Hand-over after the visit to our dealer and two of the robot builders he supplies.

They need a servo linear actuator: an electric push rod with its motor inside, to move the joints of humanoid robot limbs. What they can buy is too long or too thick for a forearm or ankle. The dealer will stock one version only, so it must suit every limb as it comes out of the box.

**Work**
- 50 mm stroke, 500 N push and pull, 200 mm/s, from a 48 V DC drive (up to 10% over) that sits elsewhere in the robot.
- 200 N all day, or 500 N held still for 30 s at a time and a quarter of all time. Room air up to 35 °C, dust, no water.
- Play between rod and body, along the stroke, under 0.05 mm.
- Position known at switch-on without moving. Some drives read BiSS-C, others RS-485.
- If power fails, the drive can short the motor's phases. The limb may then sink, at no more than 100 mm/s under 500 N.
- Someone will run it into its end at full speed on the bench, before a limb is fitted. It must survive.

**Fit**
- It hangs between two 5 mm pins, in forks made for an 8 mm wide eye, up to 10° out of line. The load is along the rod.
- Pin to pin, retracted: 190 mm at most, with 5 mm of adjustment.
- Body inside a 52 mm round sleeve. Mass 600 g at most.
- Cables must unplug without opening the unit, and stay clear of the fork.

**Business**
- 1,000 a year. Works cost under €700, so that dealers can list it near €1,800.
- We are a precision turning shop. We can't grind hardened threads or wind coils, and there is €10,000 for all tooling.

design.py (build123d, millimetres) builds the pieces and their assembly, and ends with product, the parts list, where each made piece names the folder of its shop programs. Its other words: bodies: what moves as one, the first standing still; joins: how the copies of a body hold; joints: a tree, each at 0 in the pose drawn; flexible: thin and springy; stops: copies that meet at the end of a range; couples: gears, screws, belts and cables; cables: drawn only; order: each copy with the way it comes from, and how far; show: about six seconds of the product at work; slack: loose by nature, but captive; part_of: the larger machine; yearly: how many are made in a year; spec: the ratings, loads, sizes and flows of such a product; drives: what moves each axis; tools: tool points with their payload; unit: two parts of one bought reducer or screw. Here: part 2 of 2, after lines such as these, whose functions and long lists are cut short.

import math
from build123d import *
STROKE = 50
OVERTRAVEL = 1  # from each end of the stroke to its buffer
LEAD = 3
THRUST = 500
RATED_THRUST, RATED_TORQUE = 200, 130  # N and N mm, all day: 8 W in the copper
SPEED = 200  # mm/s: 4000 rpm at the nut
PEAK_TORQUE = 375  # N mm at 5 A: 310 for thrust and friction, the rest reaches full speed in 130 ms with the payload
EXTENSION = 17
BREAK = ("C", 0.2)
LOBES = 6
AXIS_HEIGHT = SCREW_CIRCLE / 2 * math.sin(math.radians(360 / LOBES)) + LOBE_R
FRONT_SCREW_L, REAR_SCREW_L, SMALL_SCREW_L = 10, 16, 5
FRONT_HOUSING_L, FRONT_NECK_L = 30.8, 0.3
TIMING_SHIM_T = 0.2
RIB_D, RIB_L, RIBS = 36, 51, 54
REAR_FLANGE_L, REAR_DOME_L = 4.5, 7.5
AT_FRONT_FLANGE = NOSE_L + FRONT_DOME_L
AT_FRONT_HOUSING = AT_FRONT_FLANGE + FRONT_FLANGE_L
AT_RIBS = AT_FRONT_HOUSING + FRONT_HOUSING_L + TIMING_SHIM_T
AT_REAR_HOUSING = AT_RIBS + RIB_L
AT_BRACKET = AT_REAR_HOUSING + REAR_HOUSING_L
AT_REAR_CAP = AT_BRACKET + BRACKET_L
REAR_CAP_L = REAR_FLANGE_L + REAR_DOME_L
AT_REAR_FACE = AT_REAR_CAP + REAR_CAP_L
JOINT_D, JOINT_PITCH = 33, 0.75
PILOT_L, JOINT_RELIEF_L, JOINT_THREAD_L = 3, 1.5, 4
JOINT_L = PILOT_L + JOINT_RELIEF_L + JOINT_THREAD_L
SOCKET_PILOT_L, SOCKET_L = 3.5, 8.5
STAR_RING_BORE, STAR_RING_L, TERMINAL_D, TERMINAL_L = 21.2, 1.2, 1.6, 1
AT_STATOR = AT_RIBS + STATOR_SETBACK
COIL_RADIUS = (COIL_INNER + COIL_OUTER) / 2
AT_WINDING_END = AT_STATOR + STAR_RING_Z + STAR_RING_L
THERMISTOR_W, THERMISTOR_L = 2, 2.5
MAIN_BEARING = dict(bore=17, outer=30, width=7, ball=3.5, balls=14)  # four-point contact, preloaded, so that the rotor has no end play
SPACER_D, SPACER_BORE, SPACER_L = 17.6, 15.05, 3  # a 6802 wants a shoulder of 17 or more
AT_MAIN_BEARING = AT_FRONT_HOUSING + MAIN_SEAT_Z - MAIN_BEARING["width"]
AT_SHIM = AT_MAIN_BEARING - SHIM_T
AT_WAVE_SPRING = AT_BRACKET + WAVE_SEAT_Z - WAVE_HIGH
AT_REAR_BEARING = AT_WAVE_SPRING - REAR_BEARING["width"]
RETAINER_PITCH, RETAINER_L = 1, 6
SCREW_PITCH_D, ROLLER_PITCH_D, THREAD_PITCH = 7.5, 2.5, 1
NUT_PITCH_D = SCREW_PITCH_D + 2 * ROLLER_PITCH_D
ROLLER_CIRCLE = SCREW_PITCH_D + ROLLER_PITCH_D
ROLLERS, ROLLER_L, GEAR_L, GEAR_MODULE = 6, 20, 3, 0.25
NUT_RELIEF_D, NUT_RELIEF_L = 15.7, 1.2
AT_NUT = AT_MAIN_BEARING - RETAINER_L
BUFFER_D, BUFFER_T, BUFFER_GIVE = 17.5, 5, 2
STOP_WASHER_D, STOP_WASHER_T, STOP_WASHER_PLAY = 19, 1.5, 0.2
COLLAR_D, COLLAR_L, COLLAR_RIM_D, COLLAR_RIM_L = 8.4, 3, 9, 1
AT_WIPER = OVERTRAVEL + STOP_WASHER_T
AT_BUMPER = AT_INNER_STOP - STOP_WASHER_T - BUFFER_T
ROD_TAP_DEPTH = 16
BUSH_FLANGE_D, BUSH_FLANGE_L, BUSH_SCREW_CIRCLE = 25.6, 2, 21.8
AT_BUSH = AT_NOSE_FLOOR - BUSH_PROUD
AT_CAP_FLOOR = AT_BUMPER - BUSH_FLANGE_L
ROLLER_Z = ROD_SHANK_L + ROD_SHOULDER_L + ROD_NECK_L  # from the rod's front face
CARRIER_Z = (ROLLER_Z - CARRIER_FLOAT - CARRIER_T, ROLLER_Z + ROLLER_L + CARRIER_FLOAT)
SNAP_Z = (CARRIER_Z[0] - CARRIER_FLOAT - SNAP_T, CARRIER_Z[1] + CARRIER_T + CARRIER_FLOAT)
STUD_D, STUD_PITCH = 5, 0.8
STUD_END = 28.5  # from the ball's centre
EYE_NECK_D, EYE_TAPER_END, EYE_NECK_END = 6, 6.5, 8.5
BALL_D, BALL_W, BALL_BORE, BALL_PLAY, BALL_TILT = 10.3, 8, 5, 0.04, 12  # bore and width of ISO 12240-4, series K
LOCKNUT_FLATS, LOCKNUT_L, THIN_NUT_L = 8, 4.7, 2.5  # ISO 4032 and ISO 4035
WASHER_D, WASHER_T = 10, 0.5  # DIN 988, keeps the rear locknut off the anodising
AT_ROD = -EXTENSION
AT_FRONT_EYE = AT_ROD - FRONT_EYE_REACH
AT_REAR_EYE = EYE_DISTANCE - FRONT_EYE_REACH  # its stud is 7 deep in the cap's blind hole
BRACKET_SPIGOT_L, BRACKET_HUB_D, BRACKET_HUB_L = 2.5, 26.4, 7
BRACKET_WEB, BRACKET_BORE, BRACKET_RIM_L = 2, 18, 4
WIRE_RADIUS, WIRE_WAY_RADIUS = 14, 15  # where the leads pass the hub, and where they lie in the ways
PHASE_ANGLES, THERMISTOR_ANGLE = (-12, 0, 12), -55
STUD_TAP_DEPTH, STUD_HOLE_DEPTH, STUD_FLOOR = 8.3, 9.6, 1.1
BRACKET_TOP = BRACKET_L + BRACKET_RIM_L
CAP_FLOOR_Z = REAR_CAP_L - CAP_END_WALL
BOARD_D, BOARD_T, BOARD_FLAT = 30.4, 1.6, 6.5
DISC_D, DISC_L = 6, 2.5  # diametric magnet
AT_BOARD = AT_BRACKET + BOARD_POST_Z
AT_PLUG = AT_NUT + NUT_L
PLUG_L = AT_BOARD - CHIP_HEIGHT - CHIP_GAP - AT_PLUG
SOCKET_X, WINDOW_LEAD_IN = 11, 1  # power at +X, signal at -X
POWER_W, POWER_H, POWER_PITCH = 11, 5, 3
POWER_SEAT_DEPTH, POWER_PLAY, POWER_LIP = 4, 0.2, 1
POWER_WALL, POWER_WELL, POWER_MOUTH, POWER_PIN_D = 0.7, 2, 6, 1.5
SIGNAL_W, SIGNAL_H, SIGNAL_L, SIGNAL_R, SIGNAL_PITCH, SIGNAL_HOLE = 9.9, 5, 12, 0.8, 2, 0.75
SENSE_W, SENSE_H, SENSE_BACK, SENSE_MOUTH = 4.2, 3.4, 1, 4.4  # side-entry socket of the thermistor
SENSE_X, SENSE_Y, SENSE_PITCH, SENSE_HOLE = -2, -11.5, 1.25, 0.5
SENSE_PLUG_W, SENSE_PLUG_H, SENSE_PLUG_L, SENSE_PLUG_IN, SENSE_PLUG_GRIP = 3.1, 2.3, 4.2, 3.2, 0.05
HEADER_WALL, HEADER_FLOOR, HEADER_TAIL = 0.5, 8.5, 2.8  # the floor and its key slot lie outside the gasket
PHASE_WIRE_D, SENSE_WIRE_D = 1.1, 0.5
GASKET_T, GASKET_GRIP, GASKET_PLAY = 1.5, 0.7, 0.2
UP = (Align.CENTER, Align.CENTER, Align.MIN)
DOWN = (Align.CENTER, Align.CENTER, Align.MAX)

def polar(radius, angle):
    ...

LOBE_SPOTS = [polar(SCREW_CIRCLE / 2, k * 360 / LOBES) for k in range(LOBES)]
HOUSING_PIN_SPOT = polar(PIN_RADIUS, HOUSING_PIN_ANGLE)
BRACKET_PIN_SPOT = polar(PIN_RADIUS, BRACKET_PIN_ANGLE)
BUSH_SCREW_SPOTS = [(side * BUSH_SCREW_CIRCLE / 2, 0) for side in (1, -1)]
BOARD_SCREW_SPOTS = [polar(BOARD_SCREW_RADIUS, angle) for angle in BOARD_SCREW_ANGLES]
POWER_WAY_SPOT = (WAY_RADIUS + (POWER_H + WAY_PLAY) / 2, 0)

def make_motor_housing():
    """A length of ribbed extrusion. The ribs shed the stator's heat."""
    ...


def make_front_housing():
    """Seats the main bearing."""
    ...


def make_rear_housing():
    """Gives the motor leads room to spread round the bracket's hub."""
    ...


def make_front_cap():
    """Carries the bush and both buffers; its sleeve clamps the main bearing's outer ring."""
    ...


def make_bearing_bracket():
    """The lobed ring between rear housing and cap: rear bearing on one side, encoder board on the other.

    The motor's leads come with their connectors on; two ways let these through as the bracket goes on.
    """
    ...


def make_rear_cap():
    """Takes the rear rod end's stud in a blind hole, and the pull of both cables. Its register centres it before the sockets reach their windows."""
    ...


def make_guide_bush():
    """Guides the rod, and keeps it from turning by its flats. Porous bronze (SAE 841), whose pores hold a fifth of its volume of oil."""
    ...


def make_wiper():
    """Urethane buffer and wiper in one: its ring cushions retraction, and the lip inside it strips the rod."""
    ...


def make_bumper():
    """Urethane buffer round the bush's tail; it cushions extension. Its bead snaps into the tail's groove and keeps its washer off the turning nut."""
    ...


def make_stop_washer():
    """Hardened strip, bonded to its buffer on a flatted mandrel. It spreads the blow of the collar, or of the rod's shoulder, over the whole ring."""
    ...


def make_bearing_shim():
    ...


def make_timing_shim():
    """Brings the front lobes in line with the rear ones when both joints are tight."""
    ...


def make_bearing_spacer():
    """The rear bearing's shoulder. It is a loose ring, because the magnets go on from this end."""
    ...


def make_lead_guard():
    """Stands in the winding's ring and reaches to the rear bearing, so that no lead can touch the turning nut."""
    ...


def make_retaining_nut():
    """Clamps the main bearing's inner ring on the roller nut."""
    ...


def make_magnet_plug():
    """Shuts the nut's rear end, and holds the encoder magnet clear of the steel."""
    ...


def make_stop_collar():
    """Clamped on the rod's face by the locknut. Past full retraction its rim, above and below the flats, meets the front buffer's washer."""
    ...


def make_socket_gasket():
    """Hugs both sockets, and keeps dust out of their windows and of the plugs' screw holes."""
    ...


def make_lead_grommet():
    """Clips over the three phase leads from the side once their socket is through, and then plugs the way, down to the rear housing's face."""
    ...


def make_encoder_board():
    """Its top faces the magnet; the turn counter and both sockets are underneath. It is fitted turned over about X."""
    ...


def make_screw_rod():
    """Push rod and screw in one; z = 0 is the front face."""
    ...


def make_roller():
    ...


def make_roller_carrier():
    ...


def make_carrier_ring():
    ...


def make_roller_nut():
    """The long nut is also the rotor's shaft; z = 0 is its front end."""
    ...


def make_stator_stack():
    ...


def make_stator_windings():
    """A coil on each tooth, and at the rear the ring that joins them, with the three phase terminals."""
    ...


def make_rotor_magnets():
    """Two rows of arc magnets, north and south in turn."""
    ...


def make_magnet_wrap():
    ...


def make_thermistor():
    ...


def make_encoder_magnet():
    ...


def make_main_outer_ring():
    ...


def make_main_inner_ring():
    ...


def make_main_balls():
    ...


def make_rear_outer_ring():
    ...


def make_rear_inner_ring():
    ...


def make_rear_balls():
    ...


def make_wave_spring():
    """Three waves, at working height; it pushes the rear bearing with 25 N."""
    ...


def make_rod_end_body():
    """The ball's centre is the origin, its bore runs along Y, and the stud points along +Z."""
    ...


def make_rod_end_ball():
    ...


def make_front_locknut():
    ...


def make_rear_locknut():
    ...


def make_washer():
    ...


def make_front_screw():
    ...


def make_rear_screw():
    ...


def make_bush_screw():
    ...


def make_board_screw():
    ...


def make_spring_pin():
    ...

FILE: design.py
AT_POWER = AT_BRACKET + BRACKET_TOP - POWER_SEAT_DEPTH
POWER_L = AT_REAR_FACE - POWER_LIP - POWER_PLAY - AT_POWER


def make_power_socket():
    """Keyed three-pole housing on the motor's leads. It stands in its seat between the bracket's two posts, and the cap's lip keeps it there."""
    with BuildPart() as socket:
        with BuildSketch():
            SlotOverall(POWER_W, POWER_H)
        extrude(amount=POWER_L)
        chamfer(socket.edges().group_by(Axis.Z)[0] + socket.edges().group_by(Axis.Z)[-1], BREAK[1])
        with BuildSketch():  # the leads' well
            SlotOverall(POWER_W - 2 * POWER_WALL, POWER_H - 2 * POWER_WALL)
        extrude(amount=POWER_WELL, mode=Mode.SUBTRACT)
        with BuildSketch(Plane.XY.offset(POWER_L)):  # the mouth, with its key
            SlotOverall(POWER_W - 2 * POWER_WALL, POWER_H - 2 * POWER_WALL)
            with Locations((POWER_PITCH / 2, POWER_H / 2 - POWER_WALL)):
                Rectangle(POWER_WALL, 2 * POWER_WALL, mode=Mode.SUBTRACT)
        extrude(amount=-POWER_MOUTH, mode=Mode.SUBTRACT)
        with GridLocations(POWER_PITCH, 0, 3, 1):
            Hole(POWER_PIN_D / 2)
    return socket.part


def make_power_contacts():
    with BuildPart() as contacts:
        with Locations((0, 0, POWER_WELL)), GridLocations(POWER_PITCH, 0, 3, 1):
            Cylinder(POWER_PIN_D / 2, POWER_L - POWER_WELL - 1, align=UP)
        fillet(contacts.edges().group_by(Axis.Z)[-1], POWER_PIN_D / 3)
    return contacts.part


def make_signal_socket():
    """Elevated, shrouded 2 x 4 header with a key slot; z = 0 is the board."""
    with BuildPart() as socket:
        with BuildSketch():
            RectangleRounded(SIGNAL_W, SIGNAL_H, SIGNAL_R)
        extrude(amount=SIGNAL_L)
        chamfer(socket.edges().group_by(Axis.Z)[-1], BREAK[1])
        with BuildSketch(Plane.XY.offset(HEADER_FLOOR)):
            RectangleRounded(SIGNAL_W - 2 * HEADER_WALL, SIGNAL_H - 2 * HEADER_WALL, SIGNAL_R - HEADER_WALL)
            Rectangle(SIGNAL_PITCH, SIGNAL_H, align=(Align.CENTER, Align.MIN))
        extrude(amount=SIGNAL_L, mode=Mode.SUBTRACT)
        with Locations((0, 0, -HEADER_TAIL)), GridLocations(SIGNAL_PITCH, SIGNAL_PITCH, 4, 2):
            Cylinder(0.3, HEADER_TAIL + SIGNAL_L - HEADER_WALL, align=UP)
    return socket.part


def make_thermistor_socket():
    """Side-entry header; the origin lies between its two tails, the mouth looks along +Y."""
    with BuildPart() as socket:
        with Locations((0, -SENSE_BACK, 0)):
            Box(SENSE_W, SENSE_BACK + SENSE_MOUTH, SENSE_H, align=(Align.CENTER, Align.MIN, Align.MIN))
        with Locations((0, SENSE_MOUTH, SENSE_H / 2)):
            Box(SENSE_PLUG_W, SENSE_PLUG_IN, SENSE_PLUG_H, align=(Align.CENTER, Align.MAX, Align.CENTER), mode=Mode.SUBTRACT)
        with GridLocations(SENSE_PITCH, 0, 2, 1):
            Cylinder(0.18, HEADER_TAIL, align=DOWN)
    return socket.part


def make_thermistor_plug():
    """Held by friction on its sides."""
    with BuildPart() as plug:
        Box(SENSE_PLUG_W + SENSE_PLUG_GRIP, SENSE_PLUG_L, SENSE_PLUG_H, align=(Align.CENTER, Align.MIN, Align.CENTER))
        chamfer(plug.faces().sort_by(Axis.Y)[0].edges(), 0.3)
    return plug.part


# ---------------------------------------------------------------- assembly

BODY_AXIS = Plane((0, 0, AXIS_HEIGHT), x_dir=(0, 1, 0), z_dir=(1, 0, 0)).location
TURNED, FLIPPED, ACROSS = Rot(0, 180, 0), Rot(180, 0, 0), Rot(0, 0, -90)
AT_BOARD_BACK = AT_BOARD + BOARD_T
AT_SENSE_PLUG = AT_BOARD_BACK + SENSE_H / 2
SENSE_PLUG_X = SENSE_X + SENSE_MOUTH - SENSE_PLUG_IN
ROLLER_SPOTS = [polar(ROLLER_CIRCLE / 2, k * 360 / ROLLERS) for k in range(ROLLERS)]
ROLLER_HALF_TOOTH = 180 * GEAR_MODULE / ROLLER_PITCH_D


def at(station, x=0, y=0):
    """The place of a piece at a station, x and y off the axis in the pieces' own directions."""
    return BODY_AXIS * Pos(x, y, station)


def point(station, x=0, y=0):
    return [station, x, AXIS_HEIGHT + y]


if __name__ == "__main__":
    roller, carrier, carrier_ring = make_roller(), make_roller_carrier(), make_carrier_ring()
    eye, ball, pin, stop_washer = make_rod_end_body(), make_rod_end_ball(), make_spring_pin(), make_stop_washer()
    front_screw, rear_screw, bush_screw, board_screw = make_front_screw(), make_rear_screw(), make_bush_screw(), make_board_screw()
    assembly = Compound(children=[
        at(AT_RIBS) * make_motor_housing(),  # Motor housing-1
        at(AT_FRONT_HOUSING) * make_front_housing(),  # Front housing-1
        at(AT_RIBS - TIMING_SHIM_T) * make_timing_shim(),  # Timing shim-1
        at(AT_REAR_HOUSING) * make_rear_housing(),  # Rear housing-1
        at(0) * make_front_cap(),  # Front cap-1
        at(AT_BRACKET) * make_bearing_bracket(),  # Bearing bracket-1
        at(AT_REAR_CAP) * make_rear_cap(),  # Rear cap-1
        at(AT_STATOR) * make_stator_stack(),  # Stator stack-1
        at(AT_STATOR) * make_stator_windings(),  # Stator windings-1
        at(AT_WINDING_END, *polar(COIL_RADIUS, THERMISTOR_ANGLE)) * make_thermistor(),  # Thermistor-1
        at(AT_WINDING_END) * make_lead_guard(),  # Lead guard-1
        at(AT_NUT) * make_roller_nut(),  # Roller nut-1
        at(AT_STATOR) * make_rotor_magnets(),  # Rotor magnets-1
        at(AT_STATOR) * make_magnet_wrap(),  # Magnet wrap-1
        at(AT_NUT) * make_retaining_nut(),  # Retaining nut-1
        at(AT_PLUG) * make_magnet_plug(),  # Magnet plug-1
        at(AT_PLUG + PLUG_L - DISC_L) * make_encoder_magnet(),  # Encoder magnet-1
        at(AT_MAIN_BEARING) * make_main_outer_ring(),  # Main bearing outer ring-1
        at(AT_MAIN_BEARING) * make_main_inner_ring(),  # Main bearing inner ring-1
        at(AT_MAIN_BEARING) * make_main_balls(),  # Main bearing balls-1
        at(AT_SHIM) * make_bearing_shim(),  # Bearing shim-1
        at(AT_REAR_BEARING - SPACER_L) * make_bearing_spacer(),  # Bearing spacer-1
        at(AT_REAR_BEARING) * make_rear_outer_ring(),  # Rear bearing outer ring-1
        at(AT_REAR_BEARING) * make_rear_inner_ring(),  # Rear bearing inner ring-1
        at(AT_REAR_BEARING) * make_rear_balls(),  # Rear bearing balls-1
        at(AT_WAVE_SPRING) * make_wave_spring(),  # Wave spring-1
        at(AT_ROD) * make_screw_rod(),  # Screw rod-1
        *[at(AT_ROD + ROLLER_Z, *spot) * Rot(0, 0, k * 360 / ROLLERS + ROLLER_HALF_TOOTH) * roller for k, spot in enumerate(ROLLER_SPOTS)],  # Roller
        *[at(AT_ROD + z) * carrier for z in CARRIER_Z],  # Roller carrier
        *[at(AT_ROD + z) * carrier_ring for z in SNAP_Z],  # Carrier ring
        at(AT_WIPER) * make_wiper(),  # Wiper-1
        at(AT_BUSH) * make_guide_bush(),  # Guide bush-1
        at(AT_BUMPER) * make_bumper(),  # Bumper-1
        at(AT_WIPER - STOP_WASHER_T) * stop_washer,  # Stop washer-1
        at(AT_BUMPER + BUFFER_T) * stop_washer,  # Stop washer-2
        at(AT_ROD - COLLAR_L) * make_stop_collar(),  # Stop collar-1
        at(AT_ROD - COLLAR_L - THIN_NUT_L) * make_front_locknut(),  # Front locknut-1
        at(AT_REAR_FACE) * make_washer(),  # Washer-1
        at(AT_REAR_FACE + WASHER_T) * make_rear_locknut(),  # Rear locknut-1
        at(AT_FRONT_EYE) * eye,  # Rod end body-1
        at(AT_FRONT_EYE) * ball,  # Rod end ball-1
        at(AT_REAR_EYE) * TURNED * eye,  # Rod end body-2
        at(AT_REAR_EYE) * TURNED * ball,  # Rod end ball-2
        at(AT_BOARD_BACK) * FLIPPED * make_encoder_board(),  # Encoder board-1
        at(AT_BOARD_BACK, -SOCKET_X) * ACROSS * make_signal_socket(),  # Signal socket-1
        at(AT_BOARD_BACK, SENSE_X, SENSE_Y) * ACROSS * make_thermistor_socket(),  # Thermistor socket-1
        at(AT_SENSE_PLUG, SENSE_PLUG_X, SENSE_Y) * ACROSS * make_thermistor_plug(),  # Thermistor plug-1
        at(AT_POWER, SOCKET_X) * ACROSS * make_power_socket(),  # Power socket-1
        at(AT_POWER, SOCKET_X) * ACROSS * make_power_contacts(),  # Power contacts-1
        at(AT_BRACKET, *POWER_WAY_SPOT) * make_lead_grommet(),  # Lead grommet-1
        at(AT_REAR_CAP + CAP_FLOOR_Z - GASKET_T) * make_socket_gasket(),  # Socket gasket-1
        at(AT_FRONT_HOUSING, *HOUSING_PIN_SPOT) * pin,  # Spring pin-1
        at(AT_BRACKET, *HOUSING_PIN_SPOT) * pin,  # Spring pin-2
        at(AT_REAR_CAP, *BRACKET_PIN_SPOT) * pin,  # Spring pin-3
        *[at(AT_FRONT_FLANGE, *spot) * TURNED * front_screw for spot in LOBE_SPOTS],  # Front screw
        *[at(AT_REAR_CAP + REAR_FLANGE_L, *spot) * rear_screw for spot in LOBE_SPOTS],  # Rear screw
        *[at(AT_CAP_FLOOR + BUSH_FLANGE_L, *spot) * bush_screw for spot in BUSH_SCREW_SPOTS],  # Bush screw
        *[at(AT_BOARD_BACK, *spot) * board_screw for spot in BOARD_SCREW_SPOTS],  # Board screw
    ])


# ---------------------------------------------------------------- product

FRONT, REAR = [-1, 0, 0], [1, 0, 0]
ANODISED = "black anodised"
ROLLER_SCREW = "inverted planetary roller screw 7.5 x 3, matched set, ground, grade 5, axial play 0.02 at most, greased"
STATOR = "frameless servo motor stator 30 x 40, 12 slots, 48 V, 0.13 N m rated, 0.375 N m at 5 A peak, 4000 rpm"
ROTOR = "frameless servo motor rotor 19.4 x 40, bore 16, 10 poles, wrapped"
FOUR_POINT = "thin section bearing 17 x 30 x 7, four-point, light preload, 2.6 kN"
DEEP_GROOVE = "thin section bearing 15 x 24 x 5 (6802), radial, 1.25 kN"
ROD_END = "rod end M5, male, right-hand, bore 5, compact head, 3 kN"
POWER_SOCKET = "keyed power connector, 3 poles, 3 mm pitch, crimp contacts, for a jackscrew plug, 60 V, 7 A"
NUT_RATIO = 360 / LEAD  # degrees a millimetre
CARRIER_RATIO = NUT_RATIO * NUT_PITCH_D / (NUT_PITCH_D + SCREW_PITCH_D)


def copies(name, count):
    return [f"{name}-{k + 1}" for k in range(count)]


def thread(male, d, pitch, start, end):
    return {"male": male, "d": d, "pitch": pitch, "from": [0, 0, start], "to": [0, 0, end]}


def put(names, way, travel):
    return {"put": names, "from": way, "travel": travel}


def lead_point(station, x, y):
    """Where a lead passes, running toward the rear."""
    return ["housing", point(station, x, y), REAR]


def through_bracket(by_hub, in_way):
    return [lead_point(AT_BRACKET - BRACKET_HUB_L, *by_hub), *[lead_point(AT_BRACKET + z, *in_way) for z in (-BRACKET_SPIGOT_L, BRACKET_WEB)]]


ROLLER_NAMES = copies("Roller", ROLLERS)
THREADLOCKED = [
    (copies("Front screw", LOBES), "Front housing-1"), (copies("Rear screw", LOBES), "Rear housing-1"),
    (copies("Bush screw", 2), "Front cap-1"), (copies("Board screw", 2), "Bearing bracket-1"),
]
FULLY_IN, FULLY_OUT = -OVERTRAVEL - EXTENSION, STROKE + OVERTRAVEL - EXTENSION

product = {
    "name": "Servo linear actuator, 500 N, 50 mm stroke",
    "yearly": 1000,
    "part_of": "humanoid robot limb",
    "pieces": {
        "Motor housing": {"folder": "motor_housing", "material": "aluminium 6063-T6", "finish": ANODISED, "threads": [
            thread(True, JOINT_D, JOINT_PITCH, -JOINT_L, JOINT_THREAD_L - JOINT_L),
            thread(True, JOINT_D, JOINT_PITCH, RIB_L + JOINT_L - JOINT_THREAD_L, RIB_L + JOINT_L)]},
        "Front housing": {"folder": "front_housing", "material": "aluminium 6061-T6", "finish": ANODISED, "threads": [
            thread(False, JOINT_D, JOINT_PITCH, FRONT_HOUSING_L - SOCKET_L, FRONT_HOUSING_L - SOCKET_PILOT_L)]},
        "Rear housing": {"folder": "rear_housing", "material": "aluminium 6061-T6", "finish": ANODISED, "threads": [
            thread(False, JOINT_D, JOINT_PITCH, SOCKET_PILOT_L, SOCKET_L)]},
        "Front cap": {"folder": "front_cap", "material": "aluminium 6061-T6", "finish": ANODISED},
        "Bearing bracket": {"folder": "bearing_bracket", "material": "aluminium 6061-T6", "finish": ANODISED},
        "Rear cap": {"folder": "rear_cap", "material": "aluminium 6061-T6", "finish": ANODISED, "threads": [
            thread(False, STUD_D, STUD_PITCH, REAR_CAP_L - STUD_TAP_DEPTH, REAR_CAP_L)]},
        "Guide bush": {"folder": "guide_bush", "material": "sintered bronze", "finish": "bronze"},
        "Wiper": {"folder": "wiper", "material": "TPU", "finish": "black rubber"},
        "Bumper": {"folder": "bumper", "material": "TPU", "finish": "black rubber"},
        "Stop washer": {"folder": "stop_washer", "material": "spring steel", "finish": "blackened steel"},
        "Timing shim": {"folder": "timing_shim", "material": "spring steel", "finish": "blackened steel"},
        "Bearing spacer": {"folder": "bearing_spacer", "material": "free-cutting steel 11SMnPb30", "finish": "blackened steel"},
        "Lead guard": {"folder": "lead_guard", "material": "phenolic laminate", "finish": "brown plastic"},
        "Lead grommet": {"folder": "lead_grommet", "material": "silicone", "finish": "white rubber"},
        "Socket gasket": {"folder": "socket_gasket", "material": "foam", "finish": "black rubber"},
        "Bearing shim": {"folder": "bearing_shim", "material": "stainless steel 304", "finish": "stainless steel"},
        "Retaining nut": {"folder": "retaining_nut", "material": "free-cutting steel 11SMnPb30", "finish": "blackened steel"},
        "Magnet plug": {"folder": "magnet_plug", "material": "brass C360", "finish": "brass"},
        "Stop collar": {"folder": "stop_collar", "material": "alloy steel 42CrMo4", "finish": "blackened steel"},
        "Encoder board": {"folder": "encoder_board", "material": "FR4", "finish": "green"},
        "Roller nut": {"bought": ROLLER_SCREW, "material": "bearing steel", "finish": "ground steel", "grams": 56, "threads": [
            thread(True, MAIN_BEARING["bore"], RETAINER_PITCH, 0, RETAINER_L - NUT_RELIEF_L)]},
        "Screw rod": {"bought": ROLLER_SCREW, "material": "bearing steel", "finish": "bright steel", "grams": 42, "threads": [
            thread(False, STUD_D, STUD_PITCH, 0, ROD_TAP_DEPTH)]},
        "Roller": {"bought": ROLLER_SCREW, "material": "bearing steel", "finish": "grey steel", "grams": 0.75},
        "Roller carrier": {"bought": ROLLER_SCREW, "material": "phosphor bronze", "finish": "bronze", "grams": 0.7},
        "Carrier ring": {"bought": ROLLER_SCREW, "material": "spring steel", "finish": "blackened steel", "grams": 0.14},
        "Stator stack": {"bought": STATOR, "material": "laminated silicon steel", "finish": "steel", "grams": 76},
        "Stator windings": {"bought": STATOR, "material": "copper, potted", "finish": "copper", "grams": 31},
        "Rotor magnets": {"bought": ROTOR, "material": "neodymium magnets", "finish": "nickel", "grams": 23},
        "Magnet wrap": {"bought": ROTOR, "material": "glass fibre and epoxy", "finish": "#b9b37a plastic", "grams": 0.9},
        "Thermistor": {"bought": "NTC thermistor 10 k, epoxy bead, with leads", "material": "epoxy", "finish": "black plastic", "grams": 0.015},
        "Encoder magnet": {"bought": "MAGNET 6x2.5", "finish": "nickel"},
        "Main bearing outer ring": {"bought": FOUR_POINT, "material": "bearing steel", "finish": "ground steel", "grams": 9.3},
        "Main bearing inner ring": {"bought": FOUR_POINT, "material": "bearing steel", "finish": "ground steel", "grams": 6.4},
        "Main bearing balls": {"bought": FOUR_POINT, "material": "steel balls in a brass cage", "finish": "chrome", "grams": 3},
        "Rear bearing outer ring": {"bought": DEEP_GROOVE, "material": "bearing steel", "finish": "ground steel", "grams": 3.6},
        "Rear bearing inner ring": {"bought": DEEP_GROOVE, "material": "bearing steel", "finish": "ground steel", "grams": 2.6},
        "Rear bearing balls": {"bought": DEEP_GROOVE, "material": "steel balls in a steel cage", "finish": "chrome", "grams": 1.2},
        "Wave spring": {"bought": "wave spring washer for bearing 6802, 23.6 x 19.6 x 0.25, free height 3, 25 N",
                        "material": "spring steel", "finish": "bright steel", "grams": 0.27, "flexible": True},
        "Rod end body": {"bought": ROD_END, "material": "alloy steel, zinc plated", "finish": "zinc steel", "grams": 7.5, "threads": [
            thread(True, STUD_D, STUD_PITCH, EYE_NECK_END, STUD_END)]},
        "Rod end ball": {"bought": ROD_END, "material": "bearing steel", "finish": "chrome", "grams": 3},
        "Front locknut": {"bought": "ISO4035 M5", "finish": "stainless steel"},
        "Rear locknut": {"bought": "ISO4032 M5", "finish": "stainless steel"},
        "Washer": {"bought": "shim ring 5 x 10 x 0.5, steel, DIN 988", "material": "steel", "finish": "bright steel", "grams": 0.23},
        "Front screw": {"bought": f"ISO4762 M2.5x{FRONT_SCREW_L}", "finish": "stainless steel"},
        "Rear screw": {"bought": f"ISO4762 M2.5x{REAR_SCREW_L}", "finish": "stainless steel"},
        "Bush screw": {"bought": f"ISO4762 M2x{SMALL_SCREW_L}", "finish": "stainless steel"},
        "Board screw": {"bought": f"ISO4762 M2x{SMALL_SCREW_L}", "finish": "stainless steel"},
        "Spring pin": {"bought": "slotted spring pin ISO 8752 1.5 x 5, heavy duty", "material": "spring steel", "finish": "blackened steel", "grams": 0.04},
        "Power socket": {"bought": POWER_SOCKET, "material": "PA66", "finish": "black plastic", "grams": 0.4},
        "Power contacts": {"bought": POWER_SOCKET, "material": "brass, gold plated", "finish": "gold", "grams": 0.35},
        "Signal socket": {"bought": "elevated shrouded keyed header connector 2 x 4, 2 mm pitch, for a jackscrew plug, 3 A",
                          "material": "PA66", "finish": "white plastic", "grams": 0.7},
        "Thermistor socket": {"bought": "side-entry header connector, 2 poles, 1.25 mm pitch, 1 A", "material": "PA66", "finish": "white plastic", "grams": 0.1},
        "Thermistor plug": {"bought": "keyed crimp plug, 2 poles, 1.25 mm pitch, 1 A", "material": "PA66", "finish": "white plastic", "grams": 0.05},
    },
    "bodies": {
        "housing": ["Motor housing-1"],
        "rod": ["Screw rod-1", *copies("Carrier ring", 2), "Stop collar-1", "Front locknut-1", "Rod end body-1"],
        "rotor": ["Roller nut-1", "Rotor magnets-1", "Magnet wrap-1", "Retaining nut-1", "Magnet plug-1", "Encoder magnet-1",
                  "Main bearing inner ring-1", "Bearing spacer-1", "Rear bearing inner ring-1"],
        "carrier": copies("Roller carrier", 2),
        **{f"roller {k + 1}": [name] for k, name in enumerate(ROLLER_NAMES)},
        "front ball": ["Rod end ball-1"],
        "rear ball": ["Rod end ball-2"],
    },
    "joins": [
        ["Stator stack-1", "Motor housing-1", "glue"],
        ["Thermistor-1", "Stator windings-1", "glue"],
        ["Lead guard-1", "Stator windings-1", "glue"],
        ["Front housing-1", "Motor housing-1", "glue"],  # threadlocker; tightened on the timing shim
        ["Rear housing-1", "Motor housing-1", "glue"],  # threadlocker; tightened on the shoulder
        ["Rotor magnets-1", "Roller nut-1", "glue"],
        ["Retaining nut-1", "Roller nut-1", "glue"],  # threadlocker: the rotor reverses
        ["Magnet plug-1", "Roller nut-1", "glue"],
        ["Encoder magnet-1", "Magnet plug-1", "glue"],
        ["Rear bearing inner ring-1", "Roller nut-1", "press"],
        ["Bumper-1", "Guide bush-1", "snap"],
        ["Wiper-1", "Front cap-1", "glue"],
        ["Stop washer-1", "Wiper-1", "glue"],
        ["Stop washer-2", "Bumper-1", "glue"],
        ["Socket gasket-1", "Rear cap-1", "glue"],
        *[[name, host, "glue"] for names, host in THREADLOCKED for name in names],  # medium threadlocker, which a key undoes
        ["Spring pin-1", "Front housing-1", "press"],
        ["Spring pin-2", "Rear housing-1", "press"],
        ["Spring pin-3", "Bearing bracket-1", "press"],
        ["Lead grommet-1", "Bearing bracket-1", "press"],
        ["Signal socket-1", "Encoder board-1", "solder"],
        ["Thermistor socket-1", "Encoder board-1", "solder"],
        ["Thermistor plug-1", "Thermistor socket-1", "press"],  # a friction lock, which fingers undo
    ],
    "joints": [
        {"name": "stroke", "type": "slide", "on": "housing", "moves": "rod", "at": point(0), "axis": FRONT, "range": [FULLY_IN, FULLY_OUT]},
        {"name": "rotor", "type": "hinge", "on": "housing", "moves": "rotor", "at": point(AT_MAIN_BEARING), "axis": REAR},
        {"name": "carrier", "type": "hinge", "on": "rod", "moves": "carrier", "at": point(AT_ROD + ROLLER_Z), "axis": REAR},
        *[{"name": f"roller {k + 1}", "type": "hinge", "on": "carrier", "moves": f"roller {k + 1}", "at": point(AT_ROD + ROLLER_Z, *spot), "axis": REAR}
          for k, spot in enumerate(ROLLER_SPOTS)],
        *[{"name": f"{end} eye", "type": "ball", "on": body, "moves": f"{end} ball", "at": point(station), "axis": [0, 0, 1],
           "range": [-BALL_TILT, BALL_TILT], "slack": True}
          for end, body, station in (("front", "rod", AT_FRONT_EYE), ("rear", "housing", AT_REAR_EYE))],
    ],
    "stops": [
        {"joint": "stroke", "at": FULLY_IN, "between": ["Stop collar-1", "Stop washer-1"]},  # on the urethane ring of Wiper-1
        {"joint": "stroke", "at": FULLY_OUT, "between": ["Screw rod-1", "Stop washer-2"]},  # on Bumper-1
    ],
    "couples": [
        {"follows": "rotor", "drive": "stroke", "ratio": NUT_RATIO, "between": ["Roller nut-1", "Screw rod-1"], "unit": True},
        {"follows": "carrier", "drive": "stroke", "ratio": CARRIER_RATIO, "between": ["Roller carrier-1", "Screw rod-1"], "unit": True},
        *[{"follows": f"roller {k + 1}", "drive": "stroke", "ratio": CARRIER_RATIO * SCREW_PITCH_D / ROLLER_PITCH_D, "between": [name, "Screw rod-1"], "unit": True}
          for k, name in enumerate(ROLLER_NAMES)],
    ],
    "drives": [{"joint": "stroke", "by": ["Stator stack-1", "Rotor magnets-1"], "rated": RATED_THRUST, "peak": THRUST, "speed": SPEED, "brake": False}],
    "tools": [{"on": "Rod end ball-1", "at": point(AT_FRONT_EYE), "payload_kg": round(THRUST / 9.81)}],
    # Electrics. The servo drive is in the robot; fuses, current, heat and travel limits and the stop button's torque-off are there.
    # There is no brake: the motor holds the load. On a stop or a loss of power the drive's normally closed relay shorts the three phases,
    # and the load then sinks at 20 mm/s under 200 N and 50 mm/s under 500 N.
    #   48 V rail (52.8 V at most), from the drive's three half bridges: 1.75 A rated, 5 A peak.
    #     Power socket (7 A) poles U, V, W -> three 22 AWG PTFE leads -> grommet in the bracket -> the stator's terminals.
    #   5 V rail, from the drive's encoder port: 0.1 A. Signal socket 1 and 2 -> regulator -> 3.3 V for both sensors, controller and transceivers.
    #   Encoder: absolute over 46 turns, of which the stroke takes 17; the counter follows the magnet without power, so nothing needs homing.
    #     Signal socket 3 and 4 are the BiSS-C clock pair; 5 and 6 the data pair, which alone serves RS-485.
    #   Thermistor: two 32 AWG leads -> way in the bracket -> plug on the board -> signal socket 7 and 8 -> the drive's temperature input.
    "cables": [
        *[{"d": PHASE_WIRE_D, "finish": colour, "through": [
            lead_point(AT_WINDING_END + TERMINAL_L, *polar(COIL_RADIUS, angle)),
            *through_bracket(*[(x, pole * POWER_PITCH) for x in (WIRE_RADIUS, WIRE_WAY_RADIUS)]),
            lead_point(AT_POWER + POWER_WELL, SOCKET_X, pole * POWER_PITCH)]}
          for angle, pole, colour in zip(PHASE_ANGLES, (-1, 0, 1), ("red plastic", "yellow plastic", "blue plastic"))],
        *[{"d": SENSE_WIRE_D, "finish": "white plastic", "through": [
            lead_point(AT_WINDING_END + THERMISTOR_L, *polar(COIL_RADIUS, THERMISTOR_ANGLE + side * 2)),
            *through_bracket(*[polar(radius, THERMISTOR_ANGLE + side * 2) for radius in (WIRE_RADIUS, WIRE_WAY_RADIUS)]),
            ["housing", point(AT_SENSE_PLUG, SENSE_PLUG_X + SENSE_PLUG_L, SENSE_Y + side * SENSE_PITCH / 2), [0, -1, 0]]]}
          for side in (1, -1)],
    ],
    "order": [
        {"put": ["Motor housing-1"]},
        put(["Rear housing-1"], REAR, 15),
        put(["Timing shim-1"], FRONT, 15),
        put(["Front housing-1"], FRONT, 15),

        {"group": "stator", "steps": [
            {"put": ["Stator stack-1", "Stator windings-1"]},
            put(["Lead guard-1"], REAR, 10),
            put(["Thermistor-1"], REAR, 15),
        ]},
        put(["@stator"], REAR, 75),  # after the housings, so that its terminals can be turned in line with the bracket's way
        put(["Spring pin-1"], FRONT, 10),
        put(["Spring pin-2"], REAR, 10),
        {"group": "rotor", "steps": [
            {"put": ["Roller nut-1", "Screw rod-1", *ROLLER_NAMES, *copies("Roller carrier", 2), *copies("Carrier ring", 2)]},
            put(["Rotor magnets-1", "Magnet wrap-1"], REAR, 65),
            put(["Magnet plug-1"], REAR, 10),
            put(["Encoder magnet-1"], REAR, 10),
            put(["Main bearing outer ring-1", "Main bearing inner ring-1", "Main bearing balls-1"], FRONT, 60),
            put(["Retaining nut-1"], FRONT, 55),
        ]},
        put(["@rotor"], FRONT, 115),
        put(["Bearing shim-1"], FRONT, 55),
        {"group": "nose", "steps": [
            {"put": ["Front cap-1"]},
            put(["Guide bush-1"], REAR, 30),
            put(copies("Bush screw", 2), REAR, 25),
            put(["Bumper-1"], REAR, 15),
            put(["Stop washer-2"], REAR, 15),
        ]},
        put(["@nose"], FRONT, 55),
        put(copies("Front screw", LOBES), FRONT, 25),
        {"group": "front buffer", "steps": [
            {"put": ["Wiper-1"]},
            put(["Stop washer-1"], FRONT, 10),
        ]},
        put(["@front buffer"], FRONT, 30),
        put(["Bearing spacer-1"], REAR, 20),
        put(["Rear bearing outer ring-1", "Rear bearing inner ring-1", "Rear bearing balls-1"], REAR, 20),
        {"group": "bracket", "steps": [
            {"put": ["Bearing bracket-1"]},
            put(["Spring pin-3"], REAR, 10),
            put(["Wave spring-1"], FRONT, 10),
        ]},
        put(["@bracket"], REAR, 20),
        put(["Lead grommet-1"], REAR, 15),
        put(["Power socket-1", "Power contacts-1"], REAR, 15),  # on its leads, out of the bracket's way and down into its seat
        {"group": "encoder", "steps": [
            {"put": ["Encoder board-1"]},
            put(["Signal socket-1", "Thermistor socket-1"], REAR, 10),
        ]},
        put(["@encoder"], REAR, 15),
        put(copies("Board screw", 2), REAR, 15),
        {"put": ["Thermistor plug-1"], "path": [[0, SENSE_PLUG_L, 0], [15, 0, 0]]},
        {"group": "tail", "steps": [
            {"put": ["Rear cap-1"]},
            put(["Socket gasket-1"], FRONT, 15),
        ]},
        put(["@tail"], REAR, 20),
        put(copies("Rear screw", LOBES), REAR, 25),
        {"group": "rear eye", "steps": [
            {"put": ["Rod end body-2", "Rod end ball-2"]},
            put(["Rear locknut-1"], FRONT, 15),
            put(["Washer-1"], FRONT, 10),
        ]},
        put(["@rear eye"], REAR, 15),
        {"group": "front eye", "steps": [
            {"put": ["Rod end body-1", "Rod end ball-1"]},
            put(["Front locknut-1"], REAR, 25),
            put(["Stop collar-1"], REAR, 20),
        ]},
        put(["@front eye"], FRONT, 20),
    ],
    "show": [
        {"move": {"stroke": STROKE - EXTENSION}, "seconds": 1.2},
        {"move": {"stroke": -EXTENSION}, "seconds": 1.6},
        {"move": {"stroke": STROKE - EXTENSION}, "seconds": 0.6},
        {"move": {"stroke": -EXTENSION}, "seconds": 0.6},
        {"move": {"stroke": 0}, "seconds": 1},
        {"move": {"front eye.tilt": BALL_TILT, "rear eye.tilt": -BALL_TILT}, "seconds": 0.5},
        {"move": {"front eye.tilt": 0, "rear eye.tilt": 0}, "seconds": 0.5},
    ],
    "spec": {
        "grams": 500,
        "volts": 48,
        "watts": THRUST * SPEED / 1000,  # at the rod, for seconds; the supply then gives about 200
        "work": [{"drive": "rotor", "by": "motor", "out": "stroke", "travel": STROKE, "newtons": newtons, "rated": torque}
                 for newtons, torque in ((RATED_THRUST, RATED_TORQUE), (THRUST, PEAK_TORQUE))],  # all day, and at the peak
        "loads": [{"on": "Rod end ball-1", "newtons": THRUST, "way": REAR, "at": point(AT_FRONT_EYE)},
                  {"on": "Rod end ball-1", "newtons": THRUST, "way": FRONT, "at": point(AT_FRONT_EYE)}],
    },
}
